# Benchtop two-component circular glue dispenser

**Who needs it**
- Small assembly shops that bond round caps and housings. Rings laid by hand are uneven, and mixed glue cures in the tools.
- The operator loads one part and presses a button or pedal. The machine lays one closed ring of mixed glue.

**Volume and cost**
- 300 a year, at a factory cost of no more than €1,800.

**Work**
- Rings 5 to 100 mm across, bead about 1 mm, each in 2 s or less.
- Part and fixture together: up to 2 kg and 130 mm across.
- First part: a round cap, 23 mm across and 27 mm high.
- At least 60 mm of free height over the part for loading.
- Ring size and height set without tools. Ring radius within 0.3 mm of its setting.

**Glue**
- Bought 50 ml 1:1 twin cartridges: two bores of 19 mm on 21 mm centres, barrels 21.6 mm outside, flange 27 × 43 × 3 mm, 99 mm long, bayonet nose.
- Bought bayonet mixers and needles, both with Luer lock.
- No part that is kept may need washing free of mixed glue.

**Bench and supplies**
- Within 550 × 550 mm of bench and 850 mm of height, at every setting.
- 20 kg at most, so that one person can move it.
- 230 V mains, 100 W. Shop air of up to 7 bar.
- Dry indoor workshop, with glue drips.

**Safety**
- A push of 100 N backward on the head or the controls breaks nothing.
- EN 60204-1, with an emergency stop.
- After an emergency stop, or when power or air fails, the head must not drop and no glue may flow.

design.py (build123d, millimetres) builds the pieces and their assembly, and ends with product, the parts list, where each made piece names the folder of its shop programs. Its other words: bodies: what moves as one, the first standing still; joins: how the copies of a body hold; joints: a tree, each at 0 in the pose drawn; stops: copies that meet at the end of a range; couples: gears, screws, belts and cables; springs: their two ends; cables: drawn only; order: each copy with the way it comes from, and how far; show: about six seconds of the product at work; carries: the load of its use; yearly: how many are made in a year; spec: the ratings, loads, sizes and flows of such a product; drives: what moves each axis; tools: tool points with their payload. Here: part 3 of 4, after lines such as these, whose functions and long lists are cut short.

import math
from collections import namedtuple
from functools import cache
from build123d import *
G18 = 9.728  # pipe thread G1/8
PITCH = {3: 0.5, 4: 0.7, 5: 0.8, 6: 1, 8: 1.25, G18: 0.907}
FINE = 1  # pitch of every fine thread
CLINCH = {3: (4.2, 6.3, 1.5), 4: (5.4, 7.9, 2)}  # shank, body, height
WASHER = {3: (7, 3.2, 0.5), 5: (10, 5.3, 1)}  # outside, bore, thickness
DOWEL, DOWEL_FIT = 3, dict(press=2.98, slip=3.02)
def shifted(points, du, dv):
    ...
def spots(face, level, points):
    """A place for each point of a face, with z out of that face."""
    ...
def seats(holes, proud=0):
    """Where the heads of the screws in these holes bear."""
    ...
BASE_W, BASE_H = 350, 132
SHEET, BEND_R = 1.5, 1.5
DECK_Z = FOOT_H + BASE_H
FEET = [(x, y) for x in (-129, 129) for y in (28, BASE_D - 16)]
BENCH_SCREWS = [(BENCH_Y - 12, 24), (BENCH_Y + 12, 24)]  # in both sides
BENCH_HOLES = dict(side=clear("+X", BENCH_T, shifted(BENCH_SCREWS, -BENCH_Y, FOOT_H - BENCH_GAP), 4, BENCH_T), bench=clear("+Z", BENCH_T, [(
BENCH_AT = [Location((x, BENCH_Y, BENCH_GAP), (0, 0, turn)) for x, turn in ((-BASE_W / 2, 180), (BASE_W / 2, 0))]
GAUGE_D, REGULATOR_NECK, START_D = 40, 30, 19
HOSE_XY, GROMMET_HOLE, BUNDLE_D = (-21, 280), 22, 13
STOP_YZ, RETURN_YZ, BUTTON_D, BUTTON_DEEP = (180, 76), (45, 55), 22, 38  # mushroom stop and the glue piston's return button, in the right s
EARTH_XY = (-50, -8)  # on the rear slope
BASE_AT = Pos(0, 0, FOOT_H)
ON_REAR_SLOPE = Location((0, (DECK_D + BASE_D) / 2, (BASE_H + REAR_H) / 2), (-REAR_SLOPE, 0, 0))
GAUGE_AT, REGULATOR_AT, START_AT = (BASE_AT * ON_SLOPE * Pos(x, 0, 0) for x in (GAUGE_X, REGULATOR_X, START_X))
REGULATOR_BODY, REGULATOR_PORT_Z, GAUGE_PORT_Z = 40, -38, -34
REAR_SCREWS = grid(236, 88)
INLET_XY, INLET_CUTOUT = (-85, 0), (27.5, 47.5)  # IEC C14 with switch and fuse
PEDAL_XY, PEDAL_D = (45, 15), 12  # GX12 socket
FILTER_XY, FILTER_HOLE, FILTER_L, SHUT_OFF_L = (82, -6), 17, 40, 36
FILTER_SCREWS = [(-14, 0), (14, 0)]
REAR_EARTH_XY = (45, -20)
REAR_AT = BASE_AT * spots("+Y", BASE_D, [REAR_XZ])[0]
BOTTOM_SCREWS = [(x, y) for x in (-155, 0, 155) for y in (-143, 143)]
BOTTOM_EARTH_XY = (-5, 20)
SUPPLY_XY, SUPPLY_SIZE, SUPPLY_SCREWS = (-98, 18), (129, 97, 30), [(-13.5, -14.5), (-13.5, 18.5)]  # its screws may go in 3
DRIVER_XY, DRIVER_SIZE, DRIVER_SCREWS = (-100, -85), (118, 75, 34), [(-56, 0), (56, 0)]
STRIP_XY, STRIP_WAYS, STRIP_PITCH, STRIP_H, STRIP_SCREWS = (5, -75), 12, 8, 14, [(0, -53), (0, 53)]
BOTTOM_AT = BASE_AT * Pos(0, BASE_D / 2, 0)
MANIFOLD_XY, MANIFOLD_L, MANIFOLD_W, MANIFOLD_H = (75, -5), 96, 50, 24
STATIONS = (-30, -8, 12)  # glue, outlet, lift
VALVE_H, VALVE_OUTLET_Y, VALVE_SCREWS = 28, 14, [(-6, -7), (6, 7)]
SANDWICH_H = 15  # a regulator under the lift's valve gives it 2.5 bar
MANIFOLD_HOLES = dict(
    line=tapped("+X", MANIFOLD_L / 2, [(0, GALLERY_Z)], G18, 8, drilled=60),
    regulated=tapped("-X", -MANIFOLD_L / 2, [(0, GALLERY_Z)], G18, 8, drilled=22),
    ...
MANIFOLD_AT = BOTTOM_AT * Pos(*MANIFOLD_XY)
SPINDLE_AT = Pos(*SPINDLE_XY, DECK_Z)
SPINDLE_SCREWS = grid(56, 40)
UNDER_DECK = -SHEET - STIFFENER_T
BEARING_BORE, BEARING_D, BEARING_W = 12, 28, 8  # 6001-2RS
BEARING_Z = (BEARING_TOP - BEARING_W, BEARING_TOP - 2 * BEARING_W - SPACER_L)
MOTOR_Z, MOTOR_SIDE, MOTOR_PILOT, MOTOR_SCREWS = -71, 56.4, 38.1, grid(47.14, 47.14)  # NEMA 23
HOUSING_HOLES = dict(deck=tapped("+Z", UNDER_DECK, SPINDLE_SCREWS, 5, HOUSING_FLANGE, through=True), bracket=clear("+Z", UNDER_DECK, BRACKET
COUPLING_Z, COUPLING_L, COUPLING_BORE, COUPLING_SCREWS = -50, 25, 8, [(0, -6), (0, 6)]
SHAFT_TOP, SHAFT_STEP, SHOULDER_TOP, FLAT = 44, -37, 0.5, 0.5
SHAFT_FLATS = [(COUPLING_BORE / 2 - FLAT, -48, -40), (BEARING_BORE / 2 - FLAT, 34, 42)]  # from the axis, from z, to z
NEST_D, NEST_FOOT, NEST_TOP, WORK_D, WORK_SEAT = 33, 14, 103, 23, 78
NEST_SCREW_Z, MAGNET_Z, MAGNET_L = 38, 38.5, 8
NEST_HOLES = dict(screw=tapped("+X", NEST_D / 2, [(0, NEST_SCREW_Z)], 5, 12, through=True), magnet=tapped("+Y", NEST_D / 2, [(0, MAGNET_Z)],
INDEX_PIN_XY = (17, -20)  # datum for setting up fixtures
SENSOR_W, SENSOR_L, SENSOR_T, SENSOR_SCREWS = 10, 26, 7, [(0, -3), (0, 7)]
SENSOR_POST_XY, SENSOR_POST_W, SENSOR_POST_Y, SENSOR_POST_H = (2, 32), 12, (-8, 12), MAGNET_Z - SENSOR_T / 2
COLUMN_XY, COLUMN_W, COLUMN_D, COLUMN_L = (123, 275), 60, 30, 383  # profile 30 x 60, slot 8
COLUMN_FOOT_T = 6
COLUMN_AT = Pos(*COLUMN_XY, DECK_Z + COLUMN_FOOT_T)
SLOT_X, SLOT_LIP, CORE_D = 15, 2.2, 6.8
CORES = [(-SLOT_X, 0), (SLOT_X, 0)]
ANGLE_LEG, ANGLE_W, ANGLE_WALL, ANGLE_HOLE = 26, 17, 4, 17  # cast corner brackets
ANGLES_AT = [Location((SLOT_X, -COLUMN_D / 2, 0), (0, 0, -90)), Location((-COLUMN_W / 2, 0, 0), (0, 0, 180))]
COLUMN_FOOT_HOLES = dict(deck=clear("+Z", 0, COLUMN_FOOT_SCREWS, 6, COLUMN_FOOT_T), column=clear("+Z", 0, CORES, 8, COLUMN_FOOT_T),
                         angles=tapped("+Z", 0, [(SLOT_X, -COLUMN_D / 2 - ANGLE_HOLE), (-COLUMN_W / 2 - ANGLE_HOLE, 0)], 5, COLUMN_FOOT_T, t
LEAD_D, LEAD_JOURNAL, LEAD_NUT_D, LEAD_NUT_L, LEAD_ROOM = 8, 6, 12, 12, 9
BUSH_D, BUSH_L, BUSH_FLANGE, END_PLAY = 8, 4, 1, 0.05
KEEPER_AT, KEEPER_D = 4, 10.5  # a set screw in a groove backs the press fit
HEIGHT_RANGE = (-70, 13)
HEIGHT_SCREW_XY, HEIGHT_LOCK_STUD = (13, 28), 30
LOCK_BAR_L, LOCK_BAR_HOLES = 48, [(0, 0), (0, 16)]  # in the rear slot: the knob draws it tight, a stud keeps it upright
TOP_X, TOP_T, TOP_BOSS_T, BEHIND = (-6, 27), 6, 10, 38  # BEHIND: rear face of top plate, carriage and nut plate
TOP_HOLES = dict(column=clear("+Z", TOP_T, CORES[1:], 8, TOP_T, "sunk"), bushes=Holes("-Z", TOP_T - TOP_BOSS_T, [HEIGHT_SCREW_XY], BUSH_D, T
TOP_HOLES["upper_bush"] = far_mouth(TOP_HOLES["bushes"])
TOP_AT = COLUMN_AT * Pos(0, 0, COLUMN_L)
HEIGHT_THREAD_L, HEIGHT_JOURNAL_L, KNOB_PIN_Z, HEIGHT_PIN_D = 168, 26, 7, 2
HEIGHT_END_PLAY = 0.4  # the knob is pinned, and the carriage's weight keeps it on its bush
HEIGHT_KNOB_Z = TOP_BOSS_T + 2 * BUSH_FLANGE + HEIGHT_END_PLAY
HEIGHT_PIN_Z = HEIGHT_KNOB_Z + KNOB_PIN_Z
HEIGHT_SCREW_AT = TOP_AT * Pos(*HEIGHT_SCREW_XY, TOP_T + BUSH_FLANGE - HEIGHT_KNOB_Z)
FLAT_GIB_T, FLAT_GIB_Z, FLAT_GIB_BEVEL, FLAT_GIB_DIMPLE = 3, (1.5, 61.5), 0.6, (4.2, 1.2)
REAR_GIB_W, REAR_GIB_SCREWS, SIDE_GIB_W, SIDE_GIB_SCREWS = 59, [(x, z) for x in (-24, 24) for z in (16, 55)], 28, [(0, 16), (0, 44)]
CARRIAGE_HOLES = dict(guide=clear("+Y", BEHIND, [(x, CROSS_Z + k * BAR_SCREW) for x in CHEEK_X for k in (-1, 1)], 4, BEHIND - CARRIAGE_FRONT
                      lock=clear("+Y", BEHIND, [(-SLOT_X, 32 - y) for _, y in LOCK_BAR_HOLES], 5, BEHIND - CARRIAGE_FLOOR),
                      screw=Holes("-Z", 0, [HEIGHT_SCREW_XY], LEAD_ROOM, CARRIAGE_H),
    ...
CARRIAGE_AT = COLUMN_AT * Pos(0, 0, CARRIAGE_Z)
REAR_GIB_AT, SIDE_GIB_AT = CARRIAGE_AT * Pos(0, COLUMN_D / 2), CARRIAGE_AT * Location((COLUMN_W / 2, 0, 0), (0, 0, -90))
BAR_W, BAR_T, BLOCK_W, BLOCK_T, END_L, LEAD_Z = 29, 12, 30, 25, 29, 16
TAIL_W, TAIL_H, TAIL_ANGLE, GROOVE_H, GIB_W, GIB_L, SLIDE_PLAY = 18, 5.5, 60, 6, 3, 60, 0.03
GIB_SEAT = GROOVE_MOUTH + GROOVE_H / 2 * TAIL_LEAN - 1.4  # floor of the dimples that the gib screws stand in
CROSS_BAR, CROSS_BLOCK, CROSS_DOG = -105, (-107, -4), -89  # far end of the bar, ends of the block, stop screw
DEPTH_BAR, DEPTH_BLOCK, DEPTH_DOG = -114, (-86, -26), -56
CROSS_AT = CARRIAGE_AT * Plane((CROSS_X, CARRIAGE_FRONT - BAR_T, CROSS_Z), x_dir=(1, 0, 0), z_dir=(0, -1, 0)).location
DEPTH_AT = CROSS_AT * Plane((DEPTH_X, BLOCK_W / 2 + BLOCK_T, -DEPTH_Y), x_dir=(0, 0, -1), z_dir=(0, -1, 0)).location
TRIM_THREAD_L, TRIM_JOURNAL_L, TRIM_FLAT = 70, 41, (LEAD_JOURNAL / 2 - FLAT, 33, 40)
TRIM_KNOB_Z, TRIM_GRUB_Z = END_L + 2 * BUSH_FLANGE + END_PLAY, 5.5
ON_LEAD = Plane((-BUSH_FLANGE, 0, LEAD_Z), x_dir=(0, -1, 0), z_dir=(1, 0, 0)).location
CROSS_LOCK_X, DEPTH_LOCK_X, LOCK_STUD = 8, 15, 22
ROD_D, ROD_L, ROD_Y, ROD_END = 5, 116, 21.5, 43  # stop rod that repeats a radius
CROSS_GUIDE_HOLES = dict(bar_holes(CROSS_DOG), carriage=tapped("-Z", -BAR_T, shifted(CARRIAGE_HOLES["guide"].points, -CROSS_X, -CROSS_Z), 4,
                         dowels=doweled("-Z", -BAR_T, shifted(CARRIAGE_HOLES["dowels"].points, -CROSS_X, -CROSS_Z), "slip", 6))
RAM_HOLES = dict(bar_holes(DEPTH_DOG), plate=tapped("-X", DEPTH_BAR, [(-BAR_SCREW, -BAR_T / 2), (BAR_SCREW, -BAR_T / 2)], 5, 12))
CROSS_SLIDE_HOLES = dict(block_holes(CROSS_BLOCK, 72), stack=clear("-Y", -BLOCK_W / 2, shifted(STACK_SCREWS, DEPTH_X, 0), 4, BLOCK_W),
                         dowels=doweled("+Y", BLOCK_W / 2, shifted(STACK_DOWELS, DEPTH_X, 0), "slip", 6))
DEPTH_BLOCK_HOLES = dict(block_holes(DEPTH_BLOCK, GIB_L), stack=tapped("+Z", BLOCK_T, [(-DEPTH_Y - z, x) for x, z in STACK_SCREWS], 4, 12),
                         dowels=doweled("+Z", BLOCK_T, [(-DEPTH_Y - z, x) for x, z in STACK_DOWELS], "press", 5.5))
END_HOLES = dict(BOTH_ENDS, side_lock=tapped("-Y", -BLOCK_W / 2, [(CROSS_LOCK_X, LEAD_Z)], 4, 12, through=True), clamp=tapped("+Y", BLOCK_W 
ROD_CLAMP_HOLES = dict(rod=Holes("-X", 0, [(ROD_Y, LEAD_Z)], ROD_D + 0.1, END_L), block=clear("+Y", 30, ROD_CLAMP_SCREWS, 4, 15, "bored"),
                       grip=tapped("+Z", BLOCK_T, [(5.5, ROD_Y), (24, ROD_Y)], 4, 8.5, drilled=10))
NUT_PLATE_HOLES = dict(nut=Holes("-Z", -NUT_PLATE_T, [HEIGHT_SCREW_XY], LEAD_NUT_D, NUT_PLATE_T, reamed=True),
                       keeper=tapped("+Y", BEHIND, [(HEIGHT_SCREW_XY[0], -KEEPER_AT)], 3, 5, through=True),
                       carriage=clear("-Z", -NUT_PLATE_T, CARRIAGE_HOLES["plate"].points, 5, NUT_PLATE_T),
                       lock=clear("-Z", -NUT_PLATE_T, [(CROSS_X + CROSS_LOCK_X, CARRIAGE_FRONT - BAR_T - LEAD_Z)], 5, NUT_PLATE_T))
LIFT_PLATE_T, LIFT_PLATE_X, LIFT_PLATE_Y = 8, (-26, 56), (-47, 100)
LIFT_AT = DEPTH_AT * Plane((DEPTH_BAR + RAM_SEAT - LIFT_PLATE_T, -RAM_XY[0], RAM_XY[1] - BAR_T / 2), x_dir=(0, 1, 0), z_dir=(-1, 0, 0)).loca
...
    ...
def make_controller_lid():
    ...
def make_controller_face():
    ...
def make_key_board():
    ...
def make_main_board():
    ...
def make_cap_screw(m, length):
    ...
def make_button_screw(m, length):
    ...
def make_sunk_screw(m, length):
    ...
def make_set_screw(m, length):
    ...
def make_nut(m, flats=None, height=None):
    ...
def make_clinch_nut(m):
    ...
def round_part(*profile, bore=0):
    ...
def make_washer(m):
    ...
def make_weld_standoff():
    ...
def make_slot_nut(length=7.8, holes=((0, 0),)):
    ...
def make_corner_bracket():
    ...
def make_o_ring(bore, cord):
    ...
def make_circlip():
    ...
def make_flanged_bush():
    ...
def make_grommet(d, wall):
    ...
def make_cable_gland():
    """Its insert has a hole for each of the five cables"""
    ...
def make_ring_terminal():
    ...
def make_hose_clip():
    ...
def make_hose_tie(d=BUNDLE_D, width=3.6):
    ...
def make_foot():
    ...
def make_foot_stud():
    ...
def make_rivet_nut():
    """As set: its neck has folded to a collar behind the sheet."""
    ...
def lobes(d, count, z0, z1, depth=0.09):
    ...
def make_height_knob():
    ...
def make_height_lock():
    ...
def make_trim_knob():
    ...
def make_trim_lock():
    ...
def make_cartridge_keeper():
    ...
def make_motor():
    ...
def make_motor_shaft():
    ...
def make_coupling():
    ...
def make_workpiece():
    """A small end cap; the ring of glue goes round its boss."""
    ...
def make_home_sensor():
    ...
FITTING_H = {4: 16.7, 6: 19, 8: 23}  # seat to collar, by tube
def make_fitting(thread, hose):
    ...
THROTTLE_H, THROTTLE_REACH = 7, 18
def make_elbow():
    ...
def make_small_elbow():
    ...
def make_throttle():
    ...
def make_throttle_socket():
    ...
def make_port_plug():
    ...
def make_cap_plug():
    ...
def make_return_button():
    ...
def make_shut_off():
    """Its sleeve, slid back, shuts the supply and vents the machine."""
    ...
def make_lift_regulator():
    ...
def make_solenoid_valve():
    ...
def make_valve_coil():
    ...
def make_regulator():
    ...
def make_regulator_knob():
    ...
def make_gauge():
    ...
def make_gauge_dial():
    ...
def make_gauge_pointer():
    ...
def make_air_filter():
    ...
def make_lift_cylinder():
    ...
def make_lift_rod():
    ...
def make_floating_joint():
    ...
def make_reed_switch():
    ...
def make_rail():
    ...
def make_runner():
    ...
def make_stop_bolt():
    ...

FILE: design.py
# ================================================================ bought: glue path
def make_cartridge():
    with BuildPart() as cartridge:
        prism(corners(*CARTRIDGE_FLANGE), "Z", LEDGE, LEDGE + FLANGE_T, FLANGE_R)
        with Locations(*TWINS):
            rod(TUBE_D, CARTRIDGE_END, LEDGE)
        rod(13, CARTRIDGE_END - 10, CARTRIDGE_END)
        block(16, 4, (CARTRIDGE_END - 6, CARTRIDGE_END - 4))  # bayonet lugs
        with Locations(*TWINS):
            rod(TUBE_BORE, CARTRIDGE_END + 2, LEDGE + FLANGE_T, Mode.SUBTRACT)
        pierce(spots("+Z", CARTRIDGE_END + 2, [(0, -3.2), (0, 3.2)]), 4, 12)
    return cartridge.part


def make_mixer():
    with BuildPart() as mixer:
        turned([(9.6, 2 - MIXER_L), (9.6, MIXER_LUER_L + 1 - MIXER_L), (14, 18 - MIXER_L), (14, -18), (20, -13), (20, 0)])
        rod(LUER_LOCK, -MIXER_L, MIXER_LUER_L - MIXER_L, Mode.SUBTRACT)  # threaded collar
        turned(shifted(MIXER_LUER, 0, -MIXER_L))
        turned([(2.5, -MIXER_L), (2.5, MIXER_LUER_L - MIXER_L), (8, 22 - MIXER_L), (8, -16), (11, -12), (11, -10), (13, -10), (13, -6.2), (17, -6.2), (17, -4), (13, -4), (13, 0)], Mode.SUBTRACT)
        block(4.6, 16.6, (-5, 0), Mode.SUBTRACT)  # the lugs' way in, a quarter turn on
    return mixer.part


BARB_L = 9

def make_mixer_barb():
    """Screws into the mixer's collar; its nut, drawn as one with it, squeezes the tube on its barb"""
    with BuildPart() as barb:
        turned([(6, -3), (6, 1.5), (LUER_LOCK, 1.5), (LUER_LOCK, MIXER_LUER_L - 0.4)])
        hexagon(6.5, -BARB_L, -3)
        turned([(PINCH_D, -BARB_L), (PINCH_D, -3), (PINCH_BORE, -3), (PINCH_BORE, 0), *MIXER_LUER], Mode.SUBTRACT)
    return barb.part


def make_glue_barb():
    """The bore of the body's nose keeps the tube on its ridge."""
    return round_part(*LUER, (LUER_LOCK, LUER[1][1]), (LUER_LOCK, NOSE_Z), (1.6, NOSE_Z), (1.6, NOSE_Z + 3), (1.9, NOSE_Z + 3), (1.4, NOSE_Z + 5), bore=1)


def make_pinch_tube():
    """The end that lies in the valve; its free loop to the mixer is among the hoses."""
    corner, end = (SEAT_APEX + STEM_APEX) / 2, PINCH_OUT.position
    with BuildPart() as hose:
        with BuildLine(Plane.YZ) as way:
            FilletPolyline((0, NOSE_Z), (0, corner), (end.Y, end.Z), radius=PINCH_BEND)
        with BuildSketch(Plane.XY.offset(NOSE_Z)):
            Circle(PINCH_D / 2)
            Circle(PINCH_BORE / 2, mode=Mode.SUBTRACT)
        sweep(path=way.line)
    return hose.part


def make_needle():
    low, top = NEEDLE_RIM
    with BuildPart() as needle:
        turned([(1.27, 0), (1.27, 9), (4, 9), (6.5, 13), (6.5, low), (LUER_LOCK, low), (LUER_LOCK, top)])
        turned([(0.84, 0), (0.84, 13), (3.8, 15), LUER[0], (LUER_TIP + LUER_TAPER * (top - LUER_Z), top)], Mode.SUBTRACT)
    return needle.part


# ================================================================ bought: electrics
SUPPLY_TERMINALS = [(56, 9.5 * k) for k in range(3, -4, -1)]  # L, N, earth, 0 V, 0 V, 24 V, 24 V
STRIP_TERMINALS = [STRIP_PITCH * (k - (STRIP_WAYS - 1) / 2) for k in range(STRIP_WAYS)]
DRIVER_PLUGS = dict(signal=(-30, 31), power=(10, 31), motor=(32, 31))
TERMINAL_H, DISPLAY_VIEW = 20, (72, 40)


def make_power_supply():
    length, width, height = SUPPLY_SIZE
    with BuildPart() as supply:
        block(length, width, (0, height))
        block((length / 2 - 17, length / 2), width, (8, height), Mode.SUBTRACT)
        with Locations(*SUPPLY_TERMINALS):
            block(12, 8.5, (8, TERMINAL_H))
        with Locations((-9, 0, height)), GridLocations(9, 42, 11, 2):
            Box(3, 34, 2, mode=Mode.SUBTRACT)
        pierce(spots("-Z", 0, SUPPLY_SCREWS), 3, 5)
    return supply.part


def make_stepper_driver():
    length, width, height = DRIVER_SIZE
    with BuildPart() as driver:
        block(length, width, (0, 3))
        block(length - 18, (-width / 2, 24), (3, height))
        with Locations(*DRIVER_PLUGS.values()):
            block(20, (-7, 6), (3, TERMINAL_H))
        with Locations((0, -8, height)), GridLocations(8, 0, 11, 1):
            Box(3, 44, 4, mode=Mode.SUBTRACT)
        pierce(spots("+Z", 3, DRIVER_SCREWS), 3.5, 3)
    return driver.part


def make_terminal_strip():
    with BuildPart() as strip:
        block(22, STRIP_WAYS * STRIP_PITCH + 18, (0, 3))
        with Locations(*((0, y) for y in STRIP_TERMINALS)):
            block(22, STRIP_PITCH - 1, (3, STRIP_H))
        pierce(spots("+Z", 3, STRIP_SCREWS), 3.5, 3)
    return strip.part


def make_mains_inlet():
    with BuildPart() as inlet:
        prism(corners(31, 51.5), "Z", 0, 3, 2)
        prism(corners(INLET_CUTOUT[0] - 0.2, INLET_CUTOUT[1] - 0.2), "Z", -24, 0, 2)
        prism(both_halves([(13, -9), (14.3, -SHEET)]), "Y", -5, 5)  # snaps
        prism(both_halves([(12, -22), (12, -10), (7, -5)]), "Z", -14, 3, mode=Mode.SUBTRACT)
        with Locations((-7, -15), (0, -11), (7, -15)):
            block(2, 4, (-14, 0))
            block(0.8, 4.8, (-32, -24))
        block(22, (-3, 4), (3, 4))  # fuse drawer
        prism([(-10, 3), (10, 3), (10, 7), (0, 4.5), (-10, 4.5)], "Y", 8, 21)  # rocker
    return inlet.part


def make_stop_button():
    with BuildPart() as button:
        turned([(21, -BUTTON_DEEP), (21, -14), (BUTTON_D, -14), (BUTTON_D, 0), (29, 0), (29, 5), (20, 5), (20, 10), (40, 10), (40, 21)])
        fillet(button.edges().group_by(Axis.Z)[-1], 8)
    return button.part


def make_display():
    with BuildPart() as display:
        block(93, 70, (-BOARD_T, 0))
        block(*DISPLAY_BEZEL, (0, 7.6))
        block(*DISPLAY_VIEW, (6.6, 7.6), Mode.SUBTRACT)
        block(12, (27, 33), (-BOARD_T - PLUG_H, -BOARD_T))  # plug
        pierce(DISPLAY_SCREWS, BOARD_HOLE, BOARD_T)
    return display.part


def make_display_glass():
    with BuildPart() as glass:
        block(*DISPLAY_VIEW, (6.6, 7.2))
    return glass.part


def make_key():
    with BuildPart() as key:
        block(6, 6, (0, 6))
        prism(corners(*KEY_CAP), "Z", 6, KEY_BOARD_BACK + FACE_T + 4, 2)
        chamfer(key.edges().group_by(Axis.Z)[-1], 0.6)
    return key.part


def make_toggle():
    with BuildPart() as toggle:
        block(5.5, 8.5, (0, KEY_BOARD_BACK - 1))
        rod(CONTROL_D, KEY_BOARD_BACK - 1, KEY_BOARD_BACK + 5)
        with Locations(Location((0, 0, KEY_BOARD_BACK + 3), (-9, 0, 0))):
            rod(2.6, 0, 11)
    return toggle.part


def make_encoder():
    with BuildPart() as encoder:
        block(12, 12, (0, 6.5))
        rod(DIAL_BUSH_D, 6.5, DIAL_BUSH_TOP)
        rod(CONTROL_D + 0.1, 1, DIAL_BUSH_TOP, Mode.SUBTRACT)
    return encoder.part


def make_encoder_shaft():
    with BuildPart() as shaft:
        rod(CONTROL_D, 1.05, DIAL_TOP)
        block(CONTROL_D, (DIAL_FLAT, CONTROL_D), (DIAL_TOP - 10, DIAL_TOP), Mode.SUBTRACT)
    return shaft.part


def make_dial_knob():
    with BuildPart() as knob:
        lobes(18, 16, 14, 28, 0.03)
        turned([(18.2, 14), (18.2, 26.5), (15, 28)], Mode.INTERSECT)
        rod(CONTROL_D + 0.05, 14, DIAL_TOP, Mode.SUBTRACT)
        pierce(spots("+Y", 9, [(0, DIAL_GRUB_Z)]), 3, 9)
    return knob.part


@cache
def make_board_plug(ways):
    with BuildPart() as plug:
        block(PLUG_PITCH * ways + 2.4, 5.8, (0, 7))
        block(PLUG_PITCH * ways + 0.6, 4.2, (7, PLUG_H))
    return plug.part


# ================================================================ places of the bought parts
FLIP = Rot(180, 0, 0)


def up(z):
    return Pos(0, 0, z)


def at(frame, x=0, y=0, z=0):
    return (frame * Pos(x, y, z)).position


SUPPLY_AT, DRIVER_AT, STRIP_AT = (BOTTOM_AT * Pos(*p) for p in (SUPPLY_XY, DRIVER_XY, STRIP_XY))
INLET_AT, PEDAL_AT, FILTER_AT = (REAR_AT * Pos(*p, SHEET) for p in (INLET_XY, PEDAL_XY, FILTER_XY))
STOP_BUTTON_AT, RETURN_BUTTON_AT = (BASE_AT * p for p in spots("+X", BASE_W / 2, [STOP_YZ, RETURN_YZ]))
EARTHS_AT = [BASE_AT * ON_REAR_SLOPE * Pos(*EARTH_XY) * FLIP, CASE_AT * Pos(*CASE_EARTH_XY),
             REAR_AT * Pos(*REAR_EARTH_XY, SHEET) * FLIP * Rot(0, 0, 180), BOTTOM_AT * Pos(*BOTTOM_EARTH_XY, -SHEET) * Rot(0, 0, 90)]
MOTOR_AT, SENSOR_POST_AT = SPINDLE_AT * up(MOTOR_Z), SPINDLE_AT * Pos(*SENSOR_POST_XY)
SENSOR_AT = SENSOR_POST_AT * up(SENSOR_POST_H)
VALVES_AT = [MANIFOLD_AT * Pos(x, 0, MANIFOLD_H + h) for x, h in zip(STATIONS, (0, 0, SANDWICH_H))]
# A is under pressure while a valve's coil is on, B while it is off; the lift's valve has a coil for each, and shuts both without them.
(GLUE_A, GLUE_B), (OUTLET_A, OUTLET_B), (LOWER, RAISE) = ([v * Pos(0, y, VALVE_H) for y in (-VALVE_OUTLET_Y, VALVE_OUTLET_Y)] for v in VALVES_AT)
REGULATOR_IN, REGULATOR_OUT, REGULATOR_TAP = (REGULATOR_AT * spots(f, s * REGULATOR_BODY / 2, [(0, REGULATOR_PORT_Z)])[0] for f, s in (("+X", 1), ("-X", -1), ("+Y", 1)))
LINE_PORT, REGULATED_PORT, TAKE_OFF_PORT = (MANIFOLD_AT * seats(MANIFOLD_HOLES[k])[0] for k in ("line", "regulated", "take_off"))
GAUGE_PORT, CAP_PORT, OUTLET_PORT = GAUGE_AT * up(GAUGE_PORT_Z) * FLIP, CAP_AT * seats(CAP_HOLES["port"])[0], OUTLET_AT * up(VALVE_TOP)
RETURN_PORT, MIXER_AT = HEAD_AT * Rot(0, 0, RETURN_TURN) * seats(RETURN_HOLES["port"])[0], HEAD_AT * up(CARTRIDGE_END)
STAGES = [(CROSS_AT, CROSS_BLOCK, CROSS_SLIDE_HOLES, CROSS_GUIDE_HOLES), (DEPTH_AT, DEPTH_BLOCK, DEPTH_BLOCK_HOLES, RAM_HOLES)]
LEADS_AT = [CROSS_AT * ON_LEAD, DEPTH_AT * ON_LEAD]
LOCKS_AT = [CROSS_AT * spots("-Y", -LEAD_JOURNAL / 2, END_HOLES["side_lock"].points)[0], DEPTH_AT * Pos(DEPTH_LOCK_X, 0, LEAD_Z + LEAD_JOURNAL / 2)]
HEIGHT_LOCK_AT = CARRIAGE_AT * seats(CARRIAGE_HOLES["lock"])[0]
LOCK_BAR_AT = HEIGHT_LOCK_AT * up(COLUMN_D / 2 - SLOT_LIP - BEHIND)
ANGLE_SLOTS = [COLUMN_AT * a * spots("+X", 0, [(0, ANGLE_HOLE)])[0] for a in ANGLES_AT]
CLIP_AT = LIFT_AT * spots("-Z", -LIFT_PLATE_T, [CLIP_XY])[0]
REEDS_AT = [LIFT_CYLINDER_AT * up(z) for z in REED_Z]
FLOAT_AT = SADDLE_AT * Pos(0, LUG_Y) * seats(LUG_HOLES["rod"])[0]
PLUGS_AT = {name: MAIN_BOARD_AT * Pos(*p, BOARD_T) for name, p in PLUG_XY.items()}
KEY_PLUG_AT, ON_KEY_BOARD = KEY_BOARD_AT * Pos(*KEY_PLUG_XY) * FLIP, KEY_BOARD_AT * up(BOARD_T)
# The middle line of the hose bundle from the deck to behind the head: body, point, direction.
BUNDLE = [("frame", (*HOSE_XY, DECK_Z - 6), (0, 0, 1)), ("frame", (*HOSE_XY, DECK_Z + 28), (0, 0, 1)), ("frame", (-19, 280, 240), (0.2, 0, 1)),
          ("frame", (3, 276, 286), (0.6, -0.2, 0.8)), ("ram", at(CLIP_AT, CLIP_EYE[0], 8, CLIP_EYE[1]), (0, 0, 1)), ("ram", at(CLIP_AT, CLIP_EYE[0], -100, CLIP_EYE[1]), (0, 0, 1)),
          ("ram", (54, 196, 589), (-0.85, 0.1, 0.55)), ("ram", (4, 200, 612), (-1, 0, 0.25))]
MARKER_AT = spots("+X", -26, [(166, 619)])[0]
TIES_AT = [Plane(BUNDLE[k][1], x_dir=Vector(0, 1, 0).cross(Vector(BUNDLE[k][2])), z_dir=BUNDLE[k][2]).location for k in (1, 3, 7)]
OUTLET_TIE_AT = OUTLET_PORT * up(FITTING_H[4] - 1.2) * Rot(0, 0, 90)

if __name__ == "__main__":
    bush, lead_nut, gib, trim_screw, trim_knob, key = make_flanged_bush(), make_lead_nut(), make_gib(), make_trim_screw(), make_trim_knob(), make_key()
    assembly = Compound(children=[
        BASE_AT * make_base_shell(),  # Base shell-1
        BASE_AT * Pos((SHEET - BASE_W) / 2, 0) * make_left_side(),  # Left side-1
        BASE_AT * Pos((BASE_W - SHEET) / 2, 0) * make_right_side(),  # Right side-1
        *[BASE_AT * p * make_clinch_nut(4) for way, x in (("+X", SHEET - BASE_W / 2), ("-X", BASE_W / 2 - SHEET)) for p in spots(way, x, BENCH_SCREWS)],  # Side clinch nut
        *[p * make_bench_bracket() for p in BENCH_AT],  # Bench bracket
        *[f * p * make_button_screw(4, 8) for f in BENCH_AT for p in seats(BENCH_HOLES["side"])],  # Bench bracket screw
        *[BOTTOM_AT * p * make_clinch_nut(4) for p in spots("+Z", SHEET, BOTTOM_SCREWS)],  # Lip clinch nut
        *[REAR_AT * p * make_clinch_nut(4) for p in spots("-Z", -SHEET, REAR_SCREWS)],  # Rear clinch nut
        DOUBLER_AT * make_wall_doubler(),  # Wall doubler-1
        *[BASE_AT * Pos(*p) * make_foot() for p in FEET],  # Foot
        *[BASE_AT * Pos(*p) * make_foot_stud() for p in FEET],  # Foot stud
        *[BASE_AT * Pos(*p) * make_rivet_nut() for p in FEET],  # Foot nut
        *[p * round_part((4, 0), (4, 11.5), (3.1, 12)) for p in EARTHS_AT],  # Earth stud
        *[p * up(SHEET) * make_ring_terminal() for p in EARTHS_AT],  # Earth terminal
        *[p * up(SHEET + 0.8) * tube(8, 4.3, 0.5) for p in EARTHS_AT],  # Toothed washer
        *[p * up(SHEET + 1.3) * make_nut(4) for p in EARTHS_AT],  # Earth nut
        Pos(*HOSE_XY, DECK_Z) * make_grommet(GROMMET_HOLE, SHEET),  # Grommet-1
        SPINDLE_AT * make_deck_stiffener(),  # Deck stiffener-1
        GAUGE_AT * make_gauge(),  # Gauge case-1
        GAUGE_AT * make_gauge_dial(),  # Gauge dial-1
        GAUGE_AT * Rot(0, 0, 225) * make_gauge_pointer(),  # Gauge pointer-1
        GAUGE_AT * round_part((37, 2.5), (37, 3.5)),  # Gauge window-1
        GAUGE_AT * up(-SHEET - 4) * tube(46, GAUGE_D, 4),  # Gauge ring nut-1
        REGULATOR_AT * make_regulator(),  # Regulator-1
        REGULATOR_AT * make_regulator_knob(),  # Regulator knob-1
        REGULATOR_AT * round_part((40, 0), (40, 3), (36, 4), (35, 7), bore=REGULATOR_NECK),  # Regulator nut-1
        START_AT * round_part((16, -32), (16, -16), (START_D, -16), (START_D, 0), (22, 0), (22, 0.8), (19, 2), (15, 2), (15, 1), (14.4, 1), (14.4, 2.3)),  # Start button-1
        START_AT * up(-SHEET - 3) * make_nut(START_D, 22, 3),  # Start button nut-1
        STOP_BUTTON_AT * make_stop_button(),  # Stop button-1
        RETURN_BUTTON_AT * make_return_button(),  # Return button-1
        *[p * up(-SHEET - 5) * make_nut(BUTTON_D, 27, 5) for p in (STOP_BUTTON_AT, RETURN_BUTTON_AT)],  # Stop button nut
        REAR_AT * make_rear_cover(),  # Rear cover-1
        *[REAR_AT * Pos(*p, SHEET) * make_button_screw(4, 8) for p in REAR_SCREWS],  # Rear cover screw
        INLET_AT * make_mains_inlet(),  # Mains inlet-1
        PEDAL_AT * round_part((PEDAL_D, -12), (PEDAL_D, 0), (15, 0), (15, 1.5), (PEDAL_D, 1.5), (PEDAL_D, 7), (9.5, 7), (9.5, 0)),  # Pedal socket-1
        PEDAL_AT * up(-SHEET - 3) * make_nut(PEDAL_D, 15, 3),  # Pedal socket nut-1
        FILTER_AT * make_air_filter(),  # Air filter-1
        FILTER_AT * spots("+Y", 16, [(0, FILTER_L / 2)])[0] * round_part((34, 0), (34, 8), (31, 8), (30, 40), (20, 50), (9, 52), (9, 62)),  # Filter bowl-1
        *[FILTER_AT * p * make_cap_screw(4, 8) for p in spots("-Z", -SHEET, FILTER_SCREWS)],  # Filter screw
        FILTER_AT * up(FILTER_L) * make_shut_off(),  # Shut off valve-1
        FILTER_AT * up(FILTER_L + SHUT_OFF_L) * make_fitting(G18, 8),  # Air inlet fitting-1
        BOTTOM_AT * make_bottom_cover(),  # Bottom cover-1
        *[BOTTOM_AT * p * make_button_screw(4, 8) for p in spots("-Z", -SHEET, BOTTOM_SCREWS)],  # Bottom cover screw
        SUPPLY_AT * make_power_supply(),  # Power supply-1
        *[SUPPLY_AT * p * make_washer(3) for p in spots("-Z", -SHEET, SUPPLY_SCREWS)],  # Supply washer
        *[SUPPLY_AT * p * make_button_screw(3, 5) for p in spots("-Z", -SHEET - WASHER[3][2], SUPPLY_SCREWS)],  # Supply screw
        DRIVER_AT * make_stepper_driver(),  # Stepper driver-1
        STRIP_AT * make_terminal_strip(),  # Terminal strip-1
        *[f * p * make_clinch_nut(3) for f, ps in ((DRIVER_AT, DRIVER_SCREWS), (STRIP_AT, STRIP_SCREWS)) for p in spots("-Z", -SHEET, ps)],  # Floor clinch nut
        *[f * Pos(*p, 3) * make_cap_screw(3, 8) for f, ps in ((DRIVER_AT, DRIVER_SCREWS), (STRIP_AT, STRIP_SCREWS)) for p in ps],  # Floor screw
        MANIFOLD_AT * make_manifold(),  # Manifold-1
        *[MANIFOLD_AT * p * make_button_screw(4, 8) for p in seats(MANIFOLD_HOLES["feet"], SHEET)],  # Manifold screw
        *[v * make_solenoid_valve() for v in VALVES_AT[:2]],  # Solenoid valve
        *[v * make_valve_coil() for v in VALVES_AT[:2]],  # Solenoid coil
        *[v * Pos(*p, VALVE_H - 3.2) * make_cap_screw(3, 30) for v in VALVES_AT[:2] for p in VALVE_SCREWS],  # Station screw
        VALVES_AT[2] * make_lift_regulator(),  # Lift regulator-1
        VALVES_AT[2] * make_solenoid_valve(),  # Lift valve-1
        VALVES_AT[2] * make_valve_coil(),  # Lift coils-1
        *[VALVES_AT[2] * Pos(*p, VALVE_H - 3.2) * make_cap_screw(3, 45) for p in VALVE_SCREWS],  # Sandwich screw
        OUTLET_A * make_port_plug(),  # Port blank-1
        *[MANIFOLD_AT * p * round_part((G18, -6), (G18, 0), (12, 0), (12, 3), (9.5, 3), (7, 17)) for p in seats(MANIFOLD_HOLES["exhausts"])],  # Silencer
        *[p * make_fitting(G18, 4) for p in (GLUE_A, GLUE_B, OUTLET_B, LOWER, RAISE, REGULATOR_TAP)],  # Work fitting
        *[p * make_fitting(G18, 6) for p in (LINE_PORT, REGULATED_PORT, TAKE_OFF_PORT, REGULATOR_IN, FILTER_AT * FLIP)],  # Line fitting
        REGULATOR_OUT * make_elbow(),  # Line elbow-1
        *[p * make_fitting(5, 4) for p in (GAUGE_PORT, CAP_PORT)],  # Small fitting

        SPINDLE_AT * make_bearing_housing(),  # Bearing housing-1
        *[SPINDLE_AT * Pos(*p) * make_cap_screw(5, 20) for p in SPINDLE_SCREWS],  # Spindle screw
        *[SPINDLE_AT * up(z) * tube(BEARING_D, 17.7, BEARING_W) for z in BEARING_Z],  # Bearing outer ring
        *[SPINDLE_AT * up(z) * tube(17.1, BEARING_BORE, BEARING_W) for z in BEARING_Z],  # Bearing inner ring
        SPINDLE_AT * up(BEARING_Z[1] + BEARING_W) * make_bearing_spacer(),  # Bearing spacer-1
        SPINDLE_AT * make_spindle_shaft(),  # Spindle shaft-1
        SPINDLE_AT * up(BEARING_Z[1] - 1) * make_circlip(),  # Circlip-1
        SPINDLE_AT * up(COUPLING_Z) * make_coupling(),  # Coupling-1
        *[SPINDLE_AT * up(COUPLING_Z) * p * make_set_screw(4, 6) for p in spots("+X", SHAFT_FLATS[0][0] + 6, COUPLING_SCREWS)],  # Coupling set screw
        SPINDLE_AT * make_motor_bracket(),  # Motor bracket-1
        *[SPINDLE_AT * p * make_cap_screw(4, 16) for p in seats(HOUSING_HOLES["bracket"])],  # Bracket screw
        MOTOR_AT * make_motor(),  # Stepper motor-1
        MOTOR_AT * make_motor_shaft(),  # Stepper shaft-1
        *[MOTOR_AT * p * make_cap_screw(4, 12) for p in spots("-Z", -5, MOTOR_SCREWS)],  # Flange screw
        SPINDLE_AT * up(SHOULDER_TOP) * make_drip_hub(),  # Drip hub-1
        SPINDLE_AT * make_work_nest(),  # Work nest-1
        SPINDLE_AT * spots("+X", SHAFT_FLATS[1][0] + 10, [(0, NEST_SCREW_Z)])[0] * make_set_screw(5, 10),  # Nest set screw-1
        SPINDLE_AT * seats(NEST_HOLES["magnet"], -0.3)[0] * make_set_screw(6, MAGNET_L),  # Home magnet-1
        SPINDLE_AT * up(WORK_SEAT) * make_workpiece(),  # Workpiece-1
        SPINDLE_AT * up(WORK_SEAT + 27) * round_part((4.5, 0), (4.5, 6), (3.5, 6.5)),  # Workpiece boss-1
        SPINDLE_AT * Pos(*INDEX_PIN_XY, UNDER_DECK) * chamfered_rod(4, 40),  # Index pin-1
        SENSOR_POST_AT * make_sensor_post(),  # Sensor post-1
        SENSOR_POST_AT * up(UNDER_DECK) * FLIP * make_sunk_screw(5, 20),  # Sensor post screw-1
        SENSOR_AT * make_home_sensor(),  # Home sensor-1
        *[SENSOR_AT * p * make_button_screw(3, 16) for p in spots("+Z", SENSOR_T, SENSOR_SCREWS)],  # Home screw

        COLUMN_AT * make_column_foot(),  # Column foot-1
        *[COLUMN_AT * p * make_button_screw(6, 16) for p in seats(COLUMN_FOOT_HOLES["deck"])],  # Column foot screw
        COLUMN_AT * make_column(),  # Column-1
        *[COLUMN_AT * p * make_cap_screw(8, 30) for p in spots("-Z", UNDER_DECK - COLUMN_FOOT_T, CORES)],  # Column screw
        *[COLUMN_AT * a * make_corner_bracket() for a in ANGLES_AT],  # Corner bracket
        *[COLUMN_AT * a * Pos(ANGLE_HOLE, 0, ANGLE_WALL) * make_washer(5) for a in ANGLES_AT],  # Corner washer
        *[COLUMN_AT * a * Pos(ANGLE_HOLE, 0, ANGLE_WALL + WASHER[5][2]) * make_button_screw(5, 10) for a in ANGLES_AT],  # Corner foot screw
        *[p * up(ANGLE_WALL) * make_button_screw(5, 12) for p in ANGLE_SLOTS],  # Corner slot screw
        *[p * up(-SLOT_LIP) * make_slot_nut() for p in ANGLE_SLOTS],  # Slot nut
        TOP_AT * make_top_plate(),  # Top plate-1
        TOP_AT * seats(TOP_HOLES["column"])[0] * make_sunk_screw(8, 20),  # Top plate screw-1
        *[HEIGHT_SCREW_AT * up(BUSH_FLANGE + HEIGHT_END_PLAY) * p * bush for p in (FLIP, up(TOP_BOSS_T))],  # Bush
        HEIGHT_SCREW_AT * make_height_screw(),  # Height screw-1
        HEIGHT_SCREW_AT * up(HEIGHT_KNOB_Z) * make_height_knob(),  # Height knob-1
        HEIGHT_SCREW_AT * spots("+X", -7, [(0, HEIGHT_PIN_Z)])[0] * tube(HEIGHT_PIN_D, 1.2, 14),  # Knob pin-1
        *[CARRIAGE_AT * Pos(*HEIGHT_SCREW_XY, HEIGHT_RANGE[0] - LEAD_NUT_L - 4 * k) * make_nut(LEAD_D, 13, 4) for k in (1, 2)],  # Jam nut
        CARRIAGE_AT * make_carriage(),  # Carriage-1
        REAR_GIB_AT * make_rear_gib(),  # Rear gib-1
        SIDE_GIB_AT * make_side_gib(),  # Side gib-1
        *[REAR_GIB_AT * p * make_set_screw(4, 25) for p in spots("+Y", FLAT_GIB_T - FLAT_GIB_DIMPLE[1] + 25, REAR_GIB_SCREWS)],  # Rear gib screw
        *[SIDE_GIB_AT * p * make_set_screw(4, 20) for p in spots("+Y", FLAT_GIB_T - FLAT_GIB_DIMPLE[1] + 20, SIDE_GIB_SCREWS)],  # Side gib screw
        *[CARRIAGE_AT * p * make_nut(4) for name in ("rear_gib", "side_gib") for p in seats(CARRIAGE_HOLES[name])],  # Carriage gib nut
        *[CARRIAGE_AT * p * chamfered_rod(DOWEL, 10) for p in seats(CARRIAGE_HOLES["dowels"], -5)],  # Short dowel
        HEIGHT_LOCK_AT * make_height_lock(),  # Height lock-1
        LOCK_BAR_AT * make_slot_nut(LOCK_BAR_L, LOCK_BAR_HOLES),  # Slot bar-1
        LOCK_BAR_AT * Pos(*LOCK_BAR_HOLES[1], 7.8) * make_set_screw(5, 12),  # Slot bar stud-1
        CARRIAGE_AT * make_nut_plate(),  # Nut plate-1
        *[CARRIAGE_AT * p * make_cap_screw(5, 16) for p in seats(NUT_PLATE_HOLES["carriage"])],  # Nut plate screw
        CARRIAGE_AT * Pos(*HEIGHT_SCREW_XY) * lead_nut,  # Lead nut-1
        CARRIAGE_AT * spots("+Y", HEIGHT_SCREW_XY[1] + KEEPER_D / 2 + 4, NUT_PLATE_HOLES["keeper"].points)[0] * make_set_screw(3, 4),  # Keeper screw-1

        CROSS_AT * make_cross_guide(),  # Cross guide-1
        *[CARRIAGE_AT * p * make_cap_screw(4, 45) for p in seats(CARRIAGE_HOLES["guide"])],  # Guide screw
        CROSS_AT * make_cross_slide(),  # Cross slide-1
        CROSS_AT * make_cross_end_block(),  # Cross end block-1
        DEPTH_AT * make_depth_block(),  # Depth block-1
        *[CROSS_AT * p * make_cap_screw(4, 40) for p in seats(CROSS_SLIDE_HOLES["stack"])],  # Stack screw
        *[DEPTH_AT * p * chamfered_rod(DOWEL, 10) for p in seats(DEPTH_BLOCK_HOLES["dowels"], -5)],  # Short dowel
        DEPTH_AT * make_depth_ram(),  # Depth ram-1
        DEPTH_AT * make_depth_end_block(),  # Depth end block-1
        *[f * spots(*holes["nut"][:3])[0] * lead_nut for f, ends, holes, bar in STAGES],  # Lead nut
        *[f * spots("+Y", KEEPER_D / 2 + 4, holes["keeper"].points)[0] * make_set_screw(3, 4) for f, ends, holes, bar in STAGES],  # Keeper screw
        *[f * Pos(ends[1] - GIB_L / 2, 0) * gib for f, ends, holes, bar in STAGES],  # Gib
        *[f * p * make_set_screw(3, 10) for f, ends, holes, bar in STAGES for p in spots("+Y", GIB_SEAT + 10, holes["gib"].points)],  # Gib screw
        *[f * p * make_nut(3) for f, ends, holes, bar in STAGES for p in seats(holes["gib"])],  # Gib lock nut
        *[f * p * make_cap_screw(4, 16) for f, ends, holes, bar in STAGES for p in seats(bar["dog"])],  # Travel stop screw

        *[f * p * make_cap_screw(4, 20) for f, ends, holes, bar in STAGES for p in seats(bar["end"])],  # End block screw
        *[f * p * chamfered_rod(DOWEL, 16) for f, ends, holes, bar in STAGES for p in seats(bar["end_dowels"], -16)],  # Long dowel
        *[f * up(BUSH_FLANGE) * p * bush for f in LEADS_AT for p in (FLIP, up(END_L))],  # Bush
        *[f * trim_screw for f in LEADS_AT],  # Trim screw
        *[f * up(TRIM_KNOB_Z) * trim_knob for f in LEADS_AT],  # Trim knob
        *[f * spots("+Y", TRIM_FLAT[0] + 8, [(0, TRIM_KNOB_Z + TRIM_GRUB_Z)])[0] * make_set_screw(4, 8) for f in LEADS_AT],  # Knob set screw
        *[f * up(LOCK_STUD) * make_trim_lock() for f in LOCKS_AT],  # Trim lock
        CROSS_AT * make_rod_clamp(),  # Rod clamp-1
        *[CROSS_AT * p * make_cap_screw(4, 16) for p in seats(ROD_CLAMP_HOLES["block"])],  # Rod clamp screw
        CROSS_AT * spots("-X", ROD_END, [(ROD_Y, LEAD_Z)])[0] * make_stop_rod(),  # Stop rod-1
        *[CROSS_AT * Pos(*p, LEAD_Z + ROD_D / 2 + 8) * make_cap_screw(4, 8) for p in ROD_CLAMP_HOLES["grip"].points],  # Rod grip screw

        LIFT_AT * make_lift_plate(),  # Lift plate-1
        *[LIFT_AT * p * make_cap_screw(5, 12) for p in seats(LIFT_PLATE_HOLES["ram"])],  # Ram screw
        LIFT_AT * Pos(RAIL_X, RAIL_Y) * make_rail(),  # Lift rail-1
        *[LIFT_AT * p * chamfered_rod(DOWEL, 8) for p in seats(LIFT_PLATE_HOLES["dowels"], -5.5)],  # Rail dowel
        *[LIFT_AT * p * make_cap_screw(3, 10) for p in seats(LIFT_PLATE_HOLES["rail"], 3.5)],  # Rail screw
        LIFT_AT * Pos(RAIL_X, 0) * make_runner(),  # Lift runner-1
        MOUNT_AT * make_cylinder_mount(),  # Cylinder mount-1
        *[MOUNT_AT * p * make_cap_screw(4, 20) for p in seats(MOUNT_HOLES["plate"])],  # Mount screw
        LIFT_CYLINDER_AT * make_lift_cylinder(),  # Lift cylinder-1
        MOUNT_AT * seats(MOUNT_HOLES["nose"])[0] * make_nut(10, *NOSE_NUT),  # Nose nut-1
        LIFT_CYLINDER_AT * make_lift_rod(),  # Lift rod-1
        *[p * make_throttle() for p in THROTTLES_AT],  # Throttle
        *[p * spots("+X", 0, [(0, THROTTLE_H)])[0] * make_throttle_socket() for p in THROTTLES_AT],  # Throttle collet
        *[p * make_reed_switch() for p in REEDS_AT],  # Reed switch
        *[p * up(-3) * tube(17.6, 17, 6) for p in REEDS_AT],  # Reed band
        STOP_BLOCK_AT * make_stop_block(),  # Stop block-1
        *[STOP_BLOCK_AT * p * make_cap_screw(4, 16) for p in seats(STOP_BLOCK_HOLES["plate"])],  # Stop block screw
        LIFT_AT * spots("+Y", DOG_Y[0], [(STOP_X, ROD_Z)])[0] * make_stop_bolt(),  # Stop bolt-1
        LIFT_AT * spots("+Y", DOG_Y[0], [(STOP_X, ROD_Z)])[0] * round_part((8, -4), (8, -1), (6, 0)),  # Stop buffer-1
        STOP_BLOCK_AT * seats(STOP_BLOCK_HOLES["stop"])[0] * make_nut(5),  # Lock nut-1
        CLIP_AT * make_hose_clip(),  # Hose clip-1
        CLIP_AT * up(1.2) * make_button_screw(4, 8),  # Clip screw-1
        *[p * make_hose_tie() for p in TIES_AT],  # Hose tie
        MARKER_AT * up(-5) * tube(8, 4, 10),  # Hose marker-1
        SADDLE_AT * make_saddle(),  # Saddle-1
        *[SADDLE_AT * p * make_cap_screw(3, 8) for p in seats(SADDLE_HOLES["runner"])],  # Runner screw
        SADDLE_AT * Pos(0, LUG_Y) * make_rod_lug(),  # Rod lug-1
        *[SADDLE_AT * p * make_cap_screw(4, 12) for p in seats(SADDLE_HOLES["lug"])],  # Lug screw
        FLOAT_AT * make_floating_joint(),  # Floating joint-1
        FLOAT_AT * up(FLOAT_L) * make_nut(5),  # Lock nut-2
        PLATE_AT * make_backing_plate(),  # Backing plate-1
        *[PLATE_AT * p * make_button_screw(4, 12) for p in seats(PLATE_HOLES["saddle"])],  # Plate screw
        PLATE_AT * Pos(STOP_X, 0) * make_stop_dog(),  # Stop dog-1
        PLATE_AT * Pos(STOP_X, 0, PLATE_T) * make_dog_strip(),  # Dog strip-1
        *[PLATE_AT * p * make_button_screw(3, 16) for p in seats(PLATE_HOLES["dog"], DOG_STRIP_T)],  # Dog screw
        CLAMP_AT * make_head_clamp(),  # Head clamp-1
        *[PLATE_AT * p * make_sunk_screw(5, 16) for p in seats(PLATE_HOLES["clamp"])],  # Head clamp screw
        CLAMP_AT * make_clamp_strap(),  # Clamp strap-1
        *[CLAMP_AT * p * make_cap_screw(5, 20) for p in seats(STRAP_HOLES["clamp"])],  # Strap screw

        HEAD_AT * make_cartridge_holder(),  # Cartridge holder-1
        HEAD_AT * up(sum(HOLDER_RELIEF[1:]) / 2) * make_o_ring(34, 1.5),  # Barrel seal-1
        *[HEAD_AT * Pos(*p, sum(PLUNGER_GROOVE[1:]) / 2) * make_o_ring(PLUNGER_D, 1.5) for p in TWINS],  # Plunger seal
        RETURN_PORT * make_small_elbow(),  # Return elbow-1
        HEAD_AT * up(BARREL_Z) * make_glue_barrel(),  # Glue barrel-1
        CAP_AT * make_barrel_cap(),  # Barrel cap-1
        CAP_AT * up(CAP_SEAL / 2) * make_o_ring(33, 1.5),  # Cap seal-1
        CAP_AT * up(CAP_TOP) * make_cap_plug(),  # Cap plug-1
        HEAD_AT * up(PISTON_Z) * make_glue_piston(),  # Glue piston-1
        HEAD_AT * up(PISTON_Z + sum(PISTON_GROOVE[1:]) / 2) * make_o_ring(27.5, 2.5),  # Piston seal-1
        *[HEAD_AT * Pos(*p, PLUNGER_Z) * make_plunger() for p in TWINS],  # Plunger
        *[HEAD_AT * Pos(*p, PAD_Z) * make_plunger_pad() for p in TWINS],  # Plunger pad
        *[HEAD_AT * Pos(*p, PAD_Z) * FLIP * make_sunk_screw(3, 10) for p in TWINS],  # Pad screw
        HEAD_AT * make_cartridge(),  # Twin cartridge-1
        HEAD_AT * spots("+X", KEEPER_TIP + KEEPER_L, HOLDER_HOLES["keeper"].points)[0] * make_cartridge_keeper(),  # Cartridge keeper-1
        MIXER_AT * make_mixer(),  # Static mixer-1
        MIXER_AT * up(-MIXER_L) * make_mixer_barb(),  # Mixer barb-1

        SWIVEL_AT * make_swivel_post(),  # Swivel post-1
        PIVOT_AT * up(RING_W / 2) * make_washer(5),  # Swivel washer-1
        PIVOT_AT * up(RING_W / 2 + WASHER[5][2]) * make_cap_screw(5, 55),  # Swivel screw-1
        OUTLET_AT * make_valve_holder(),  # Valve holder-1
        OUTLET_AT * make_valve_body(),  # Valve body-1
        OUTLET_AT * make_valve_barrel(),  # Valve barrel-1
        OUTLET_AT * up(BODY_TOP) * make_valve_spring(),  # Valve spring-1
        OUTLET_AT * make_valve_piston(),  # Valve piston-1
        OUTLET_AT * up(sum(VALVE_PISTON_GROOVE[1:]) / 2) * make_o_ring(9.5, 1.5),  # Valve piston seal-1
        OUTLET_AT * make_pinch_tube(),  # Pinch tube-1
        OUTLET_AT * make_nozzle(),  # Nozzle-1
        OUTLET_AT * make_needle(),  # Needle-1
        OUTLET_PORT * make_fitting(5, 4),  # Brass fitting-1
        OUTLET_TIE_AT * make_hose_tie(8.8, 2.5),  # Outlet tie-1
        OUTLET_AT * make_glue_barb(),  # Glue barb-1

        POST_AT * make_post(),  # Post-1
        *[POST_AT * up(z) * make_post_plate() for z in (POST_L, -POST_PLATE_T)],  # Post plate
        POST_AT * round_part((GLAND_THREAD - 2, -14), (GLAND_THREAD, -13), (GLAND_THREAD, 0), bore=16),  # Post bush-1
        *[DOUBLER_AT * p * make_cap_screw(4, 10) for p in spots("-Z", 0, POST_PLATE_SCREWS)],  # Post screw
        CASE_AT * Pos(0, POST_Y, SHEET) * make_cable_gland(),  # Cable gland-1
        CASE_AT * make_controller_case(),  # Controller case-1
        *[CASE_AT * Pos(*p) * round_part((8, -3), (10, -2), (10, 0)) for p in CASE_FEET],  # Case foot
        *[CASE_AT * Pos(0, POST_Y) * Pos(*p, SHEET) * make_button_screw(4, 8) for p in POST_PLATE_SCREWS],  # Case screw
        *[CASE_AT * p * make_clinch_nut(3) for p in spots("+Y", FACE_T + SHEET, CASE_SCREWS)],  # Face clinch nut
        *[CASE_AT * p * make_clinch_nut(3) for p in spots("-Y", CASE_D - 2 * SHEET, CASE_SCREWS)],  # Lid clinch nut
        CASE_AT * make_controller_lid(),  # Controller lid-1
        *[CASE_AT * p * make_button_screw(3, 6) for p in spots("+Y", CASE_D, CASE_SCREWS)],  # Lid screw
        *[MAIN_BOARD_AT * Pos(*p, -MAIN_BOARD_Z) * tube(CLINCH[3][0], 3, MAIN_BOARD_Z) for p in MAIN_BOARD_SCREWS],  # Main standoff
        MAIN_BOARD_AT * make_main_board(),  # Main board-1
        *[MAIN_BOARD_AT * Pos(*p, BOARD_T) * make_button_screw(3, 6) for p in MAIN_BOARD_SCREWS],  # Main screw
        PLUGS_AT["power"] * make_board_plug(PLUG_WAYS["power"]),  # Power connector-1
        PLUGS_AT["valves"] * make_board_plug(PLUG_WAYS["valves"]),  # Output connector-1
        PLUGS_AT["step"] * make_board_plug(PLUG_WAYS["step"]),  # Step connector-1
        PLUGS_AT["display"] * make_board_plug(PLUG_WAYS["display"]),  # Small connector-1
        PLUGS_AT["inputs"] * make_board_plug(PLUG_WAYS["inputs"]),  # Input connector-1
        *[p * make_board_plug(PLUG_WAYS["keys"]) for p in (PLUGS_AT["keys"], KEY_PLUG_AT)],  # Large connector
        FACE_AT * make_controller_face(),  # Controller face-1
        *[FACE_AT * Pos(*p, FACE_T) * make_button_screw(3, 6) for p in FACE_SCREWS],  # Face screw
        DISPLAY_AT * make_display(),  # Display-1
        DISPLAY_AT * make_display_glass(),  # Display glass-1
        *[DISPLAY_AT * Pos(*p, DISPLAY_BACK + FACE_T) * make_button_screw(3, 16) for p in DISPLAY_SCREWS],  # Bezel screw
        *[DISPLAY_AT * Pos(*p) * tube(5, BOARD_HOLE, DISPLAY_BACK) for p in DISPLAY_SCREWS],  # Bezel spacer
        *[DISPLAY_AT * p * make_nut(3) for p in spots("-Z", -BOARD_T, DISPLAY_SCREWS)],  # Bezel nut
        *[FACE_AT * p * make_weld_standoff() for p in spots("-Z", 0, shifted(KEY_BOARD_SCREWS, KEY_BOARD_X, 0))],  # Key standoff
        KEY_BOARD_AT * make_key_board(),  # Key board-1
        *[KEY_BOARD_AT * p * make_button_screw(3, 6) for p in spots("-Z", 0, KEY_BOARD_SCREWS)],  # Key screw
        *[ON_KEY_BOARD * Pos(*p) * key for p in KEYS],  # Key switch
        *[ON_KEY_BOARD * Pos(*p) * round_part((4.5, 0), (4.5, 6), (5.8, 6), (5.8, 7), (LAMP_D, 7), (LAMP_D, 12.5), (4, 14), (2, 14.8)) for p in LAMPS],  # Lamp
        *[ON_KEY_BOARD * Pos(*p) * make_toggle() for p in TOGGLES],  # Toggle switch
        ON_KEY_BOARD * Pos(*RESET_XY) * round_part((7, 0), (7, 4), (CONTROL_D, 4), (CONTROL_D, 14.5), (5, 15)),  # Reset switch-1
        ON_KEY_BOARD * Pos(*DIAL_XY) * make_encoder(),  # Encoder-1
        ON_KEY_BOARD * Pos(*DIAL_XY) * make_encoder_shaft(),  # Encoder shaft-1
        ON_KEY_BOARD * Pos(*DIAL_XY) * make_dial_knob(),  # Dial knob-1
        ON_KEY_BOARD * Pos(*DIAL_XY) * spots("+Y", DIAL_FLAT + 6, [(0, DIAL_GRUB_Z)])[0] * make_set_screw(3, 6),  # Dial set screw-1
    ])


# ================================================================ pieces
def made(names, material, finish, **more):
    return {name: dict(folder=name.lower().replace(" ", "_"), material=material, finish=finish, **more) for name in names.split(", ")}


def bought(names, what, material=None, finish=None, grams=None, **more):
    words = dict(bought=what, material=material, finish=finish, grams=grams, **more)
    return {name: {k: v for k, v in words.items() if v is not None} for name in names.split(", ")}


def thread(male, d, z0, z1, pitch=None, place=Location()):
    return [{"male": male, "d": d, "pitch": pitch or PITCH[d], "from": list(at(place, z=z0)), "to": list(at(place, z=z1))}]


def ports(places, d, depth):
    return [t for p in places for t in thread(False, d, 0, -depth, place=p)]


ALU, STEEL, STAINLESS, BRASS, ACETAL = "aluminium 6061-T6", "steel DC01", "stainless steel 303", "brass C360", "acetal (POM)"
WHITE, BLUE, SATIN, BLACK = "#dfe1ec paint", "#2c62c6 paint", "aluminium", "black plastic"
MOTOR = "NEMA 23 stepper motor, 56 long, D shaft 8, 1.2 N m, 2.8 A"
CYLINDER = "pen air cylinder 16 x 80, magnetic piston, 121 N at 6 bar"
RAIL = "miniature profile rail 12, 135 long, with long carriage"
SOLENOID = "manifold solenoid valve 5/2 with gasket, G1/8, 24 V DC 3 W"
LIFT_VALVE = "manifold solenoid valve 5/3, closed centre, with gasket, G1/8, two coils of 24 V DC 3 W at one end"
GAUGE = "panel pressure gauge 40, 0 to 10 bar"
REGULATOR = "relieving air regulator G1/8, 0.5 to 8.5 bar"
FILTER = "air filter with regulator G1/8, 40 um, with drain"  # 5 bar
DISPLAY = "graphic LCD module 12864, serial, 5 V 0.5 W"
THROTTLE = "meter-out throttle elbow M5, 4 mm tube"
FOOT = "rubber machine foot 28 x 20, M8 stud"
REED = "cylinder reed sensor, 24 V, two-core lead, with band clip for bore 16"
STOPPER = "stopper bolt M5x40 with urethane head"
PIECES = {
    **made("Base shell, Left side, Right side, Bottom cover, Rear cover, Controller case, Controller lid", STEEL, WHITE),
    **made("Post, Post plate, Wall doubler, Bench bracket", "mild steel S235", WHITE),
    **made("Controller face", "aluminium 5052-H32", BLUE),
    **made("Dog strip", "aluminium 5052-H32", SATIN),
    **made("Main board, Key board", "FR4", "green"),
    **made("Column", "aluminium 6063-T6", SATIN),
    **made("Deck stiffener, Manifold, Bearing housing, Motor bracket, Sensor post, Column foot, Top plate, Carriage, Nut plate, Rod clamp, Lift plate, Cylinder mount, "
           "Saddle, Rod lug, Stop dog, Head clamp, Clamp strap, Valve holder", ALU, SATIN),
    **made("Cross guide, Cross slide, Cross end block, Depth ram, Depth block, Depth end block", ALU, "dark grey anodised aluminium"),
    **made("Stop block", ALU, SATIN, threads=ports(seats(STOP_BLOCK_HOLES["stop"]), 5, STOP_BLOCK_H)),
    **made("Backing plate", ALU, SATIN, threads=ports([Pos(*SWIVEL_XY, PLATE_T)], 5, PLATE_T)),
    **made("Spindle shaft, Bearing spacer", STAINLESS, "stainless steel"),
    **made("Drip hub", ACETAL, "#cfcfd4 plastic"),
    **made("Stop rod", "stainless steel 304", "stainless steel"),
    **made("Work nest", ACETAL, "#f1e6e4 plastic"),
    **made("Height screw", "stainless steel 304", "stainless steel", threads=thread(True, LEAD_D, -HEIGHT_THREAD_L, 0, FINE)),
    **made("Trim screw", "stainless steel 304", "stainless steel", threads=thread(True, LEAD_D, -TRIM_THREAD_L, 0, FINE)),
    **made("Lead nut", BRASS, "brass", threads=thread(False, LEAD_D, -LEAD_NUT_L, 0, FINE)),
    **made("Gib, Rear gib, Side gib", BRASS, "brass"),
    **made("Cartridge holder", ALU, "polished aluminium", threads=thread(True, HOLDER_THREAD, HOLDER_RELIEF[2], HOLDER_TOP, FINE)),
    **made("Glue barrel", ALU, "polished aluminium", threads=thread(False, HOLDER_THREAD, BARREL_SEAL[1], BARREL_NUT_L, FINE) + thread(True, BARREL_D, BARREL_L - BARREL_THREAD_L, BARREL_L, FINE)),
    **made("Barrel cap", ALU, "polished aluminium", threads=thread(False, BARREL_D, CAP_IN[1][1], CAP_RELIEF[1], FINE)),
    **made("Glue piston", ALU, SATIN, threads=ports(seats(PISTON_HOLES["plungers"]), PLUNGER_STUD[0], PLUNGER_STUD[1] + 0.5)),
    **made("Plunger", STAINLESS, "stainless steel", threads=thread(True, PLUNGER_STUD[0], PLUNGER_RELIEF[2], PLUNGER_L + PLUNGER_STUD[1])),
    **made("Plunger pad", ALU, SATIN),
    **made("Valve spring", "stainless steel 304", "stainless steel"),
    **made("Swivel post, Valve piston", STAINLESS, "stainless steel"),
    **made("Valve body", BRASS, "brass", threads=thread(True, NOSE_THREAD, NOSE_THREAD_Z - 1, BODY_RELIEF[1], FINE) + thread(True, VALVE_THREAD, RING_Z[1] - 1, BODY_TOP, FINE)),
    **made("Valve barrel", ALU, "#1e1e1e anodised aluminium", threads=thread(False, VALVE_THREAD, RING_Z[1], VALVE_BARREL_IN[1][1], FINE)),
    **made("Nozzle", STAINLESS, "stainless steel", threads=thread(False, NOSE_THREAD, NOZZLE_IN[-2][1], NOZZLE_TOP, FINE)),

    **bought("Floor screw, Runner screw", "ISO4762 M3x8"),
    **bought("Rail screw", "ISO4762 M3x10"),
    **bought("Station screw", "ISO4762 M3x30"),
    **bought("Sandwich screw", "ISO4762 M3x45"),
    **bought("Filter screw, Rod grip screw", "ISO4762 M4x8", finish="stainless steel"),
    **bought("Flange screw, Lug screw", "ISO4762 M4x12"),
    **bought("Bracket screw, Rod clamp screw", "ISO4762 M4x16", finish="stainless steel"),
    **bought("Travel stop screw, Stop block screw", "ISO4762 M4x16"),  # class 12.9
    **bought("End block screw, Mount screw", "ISO4762 M4x20", finish="stainless steel"),
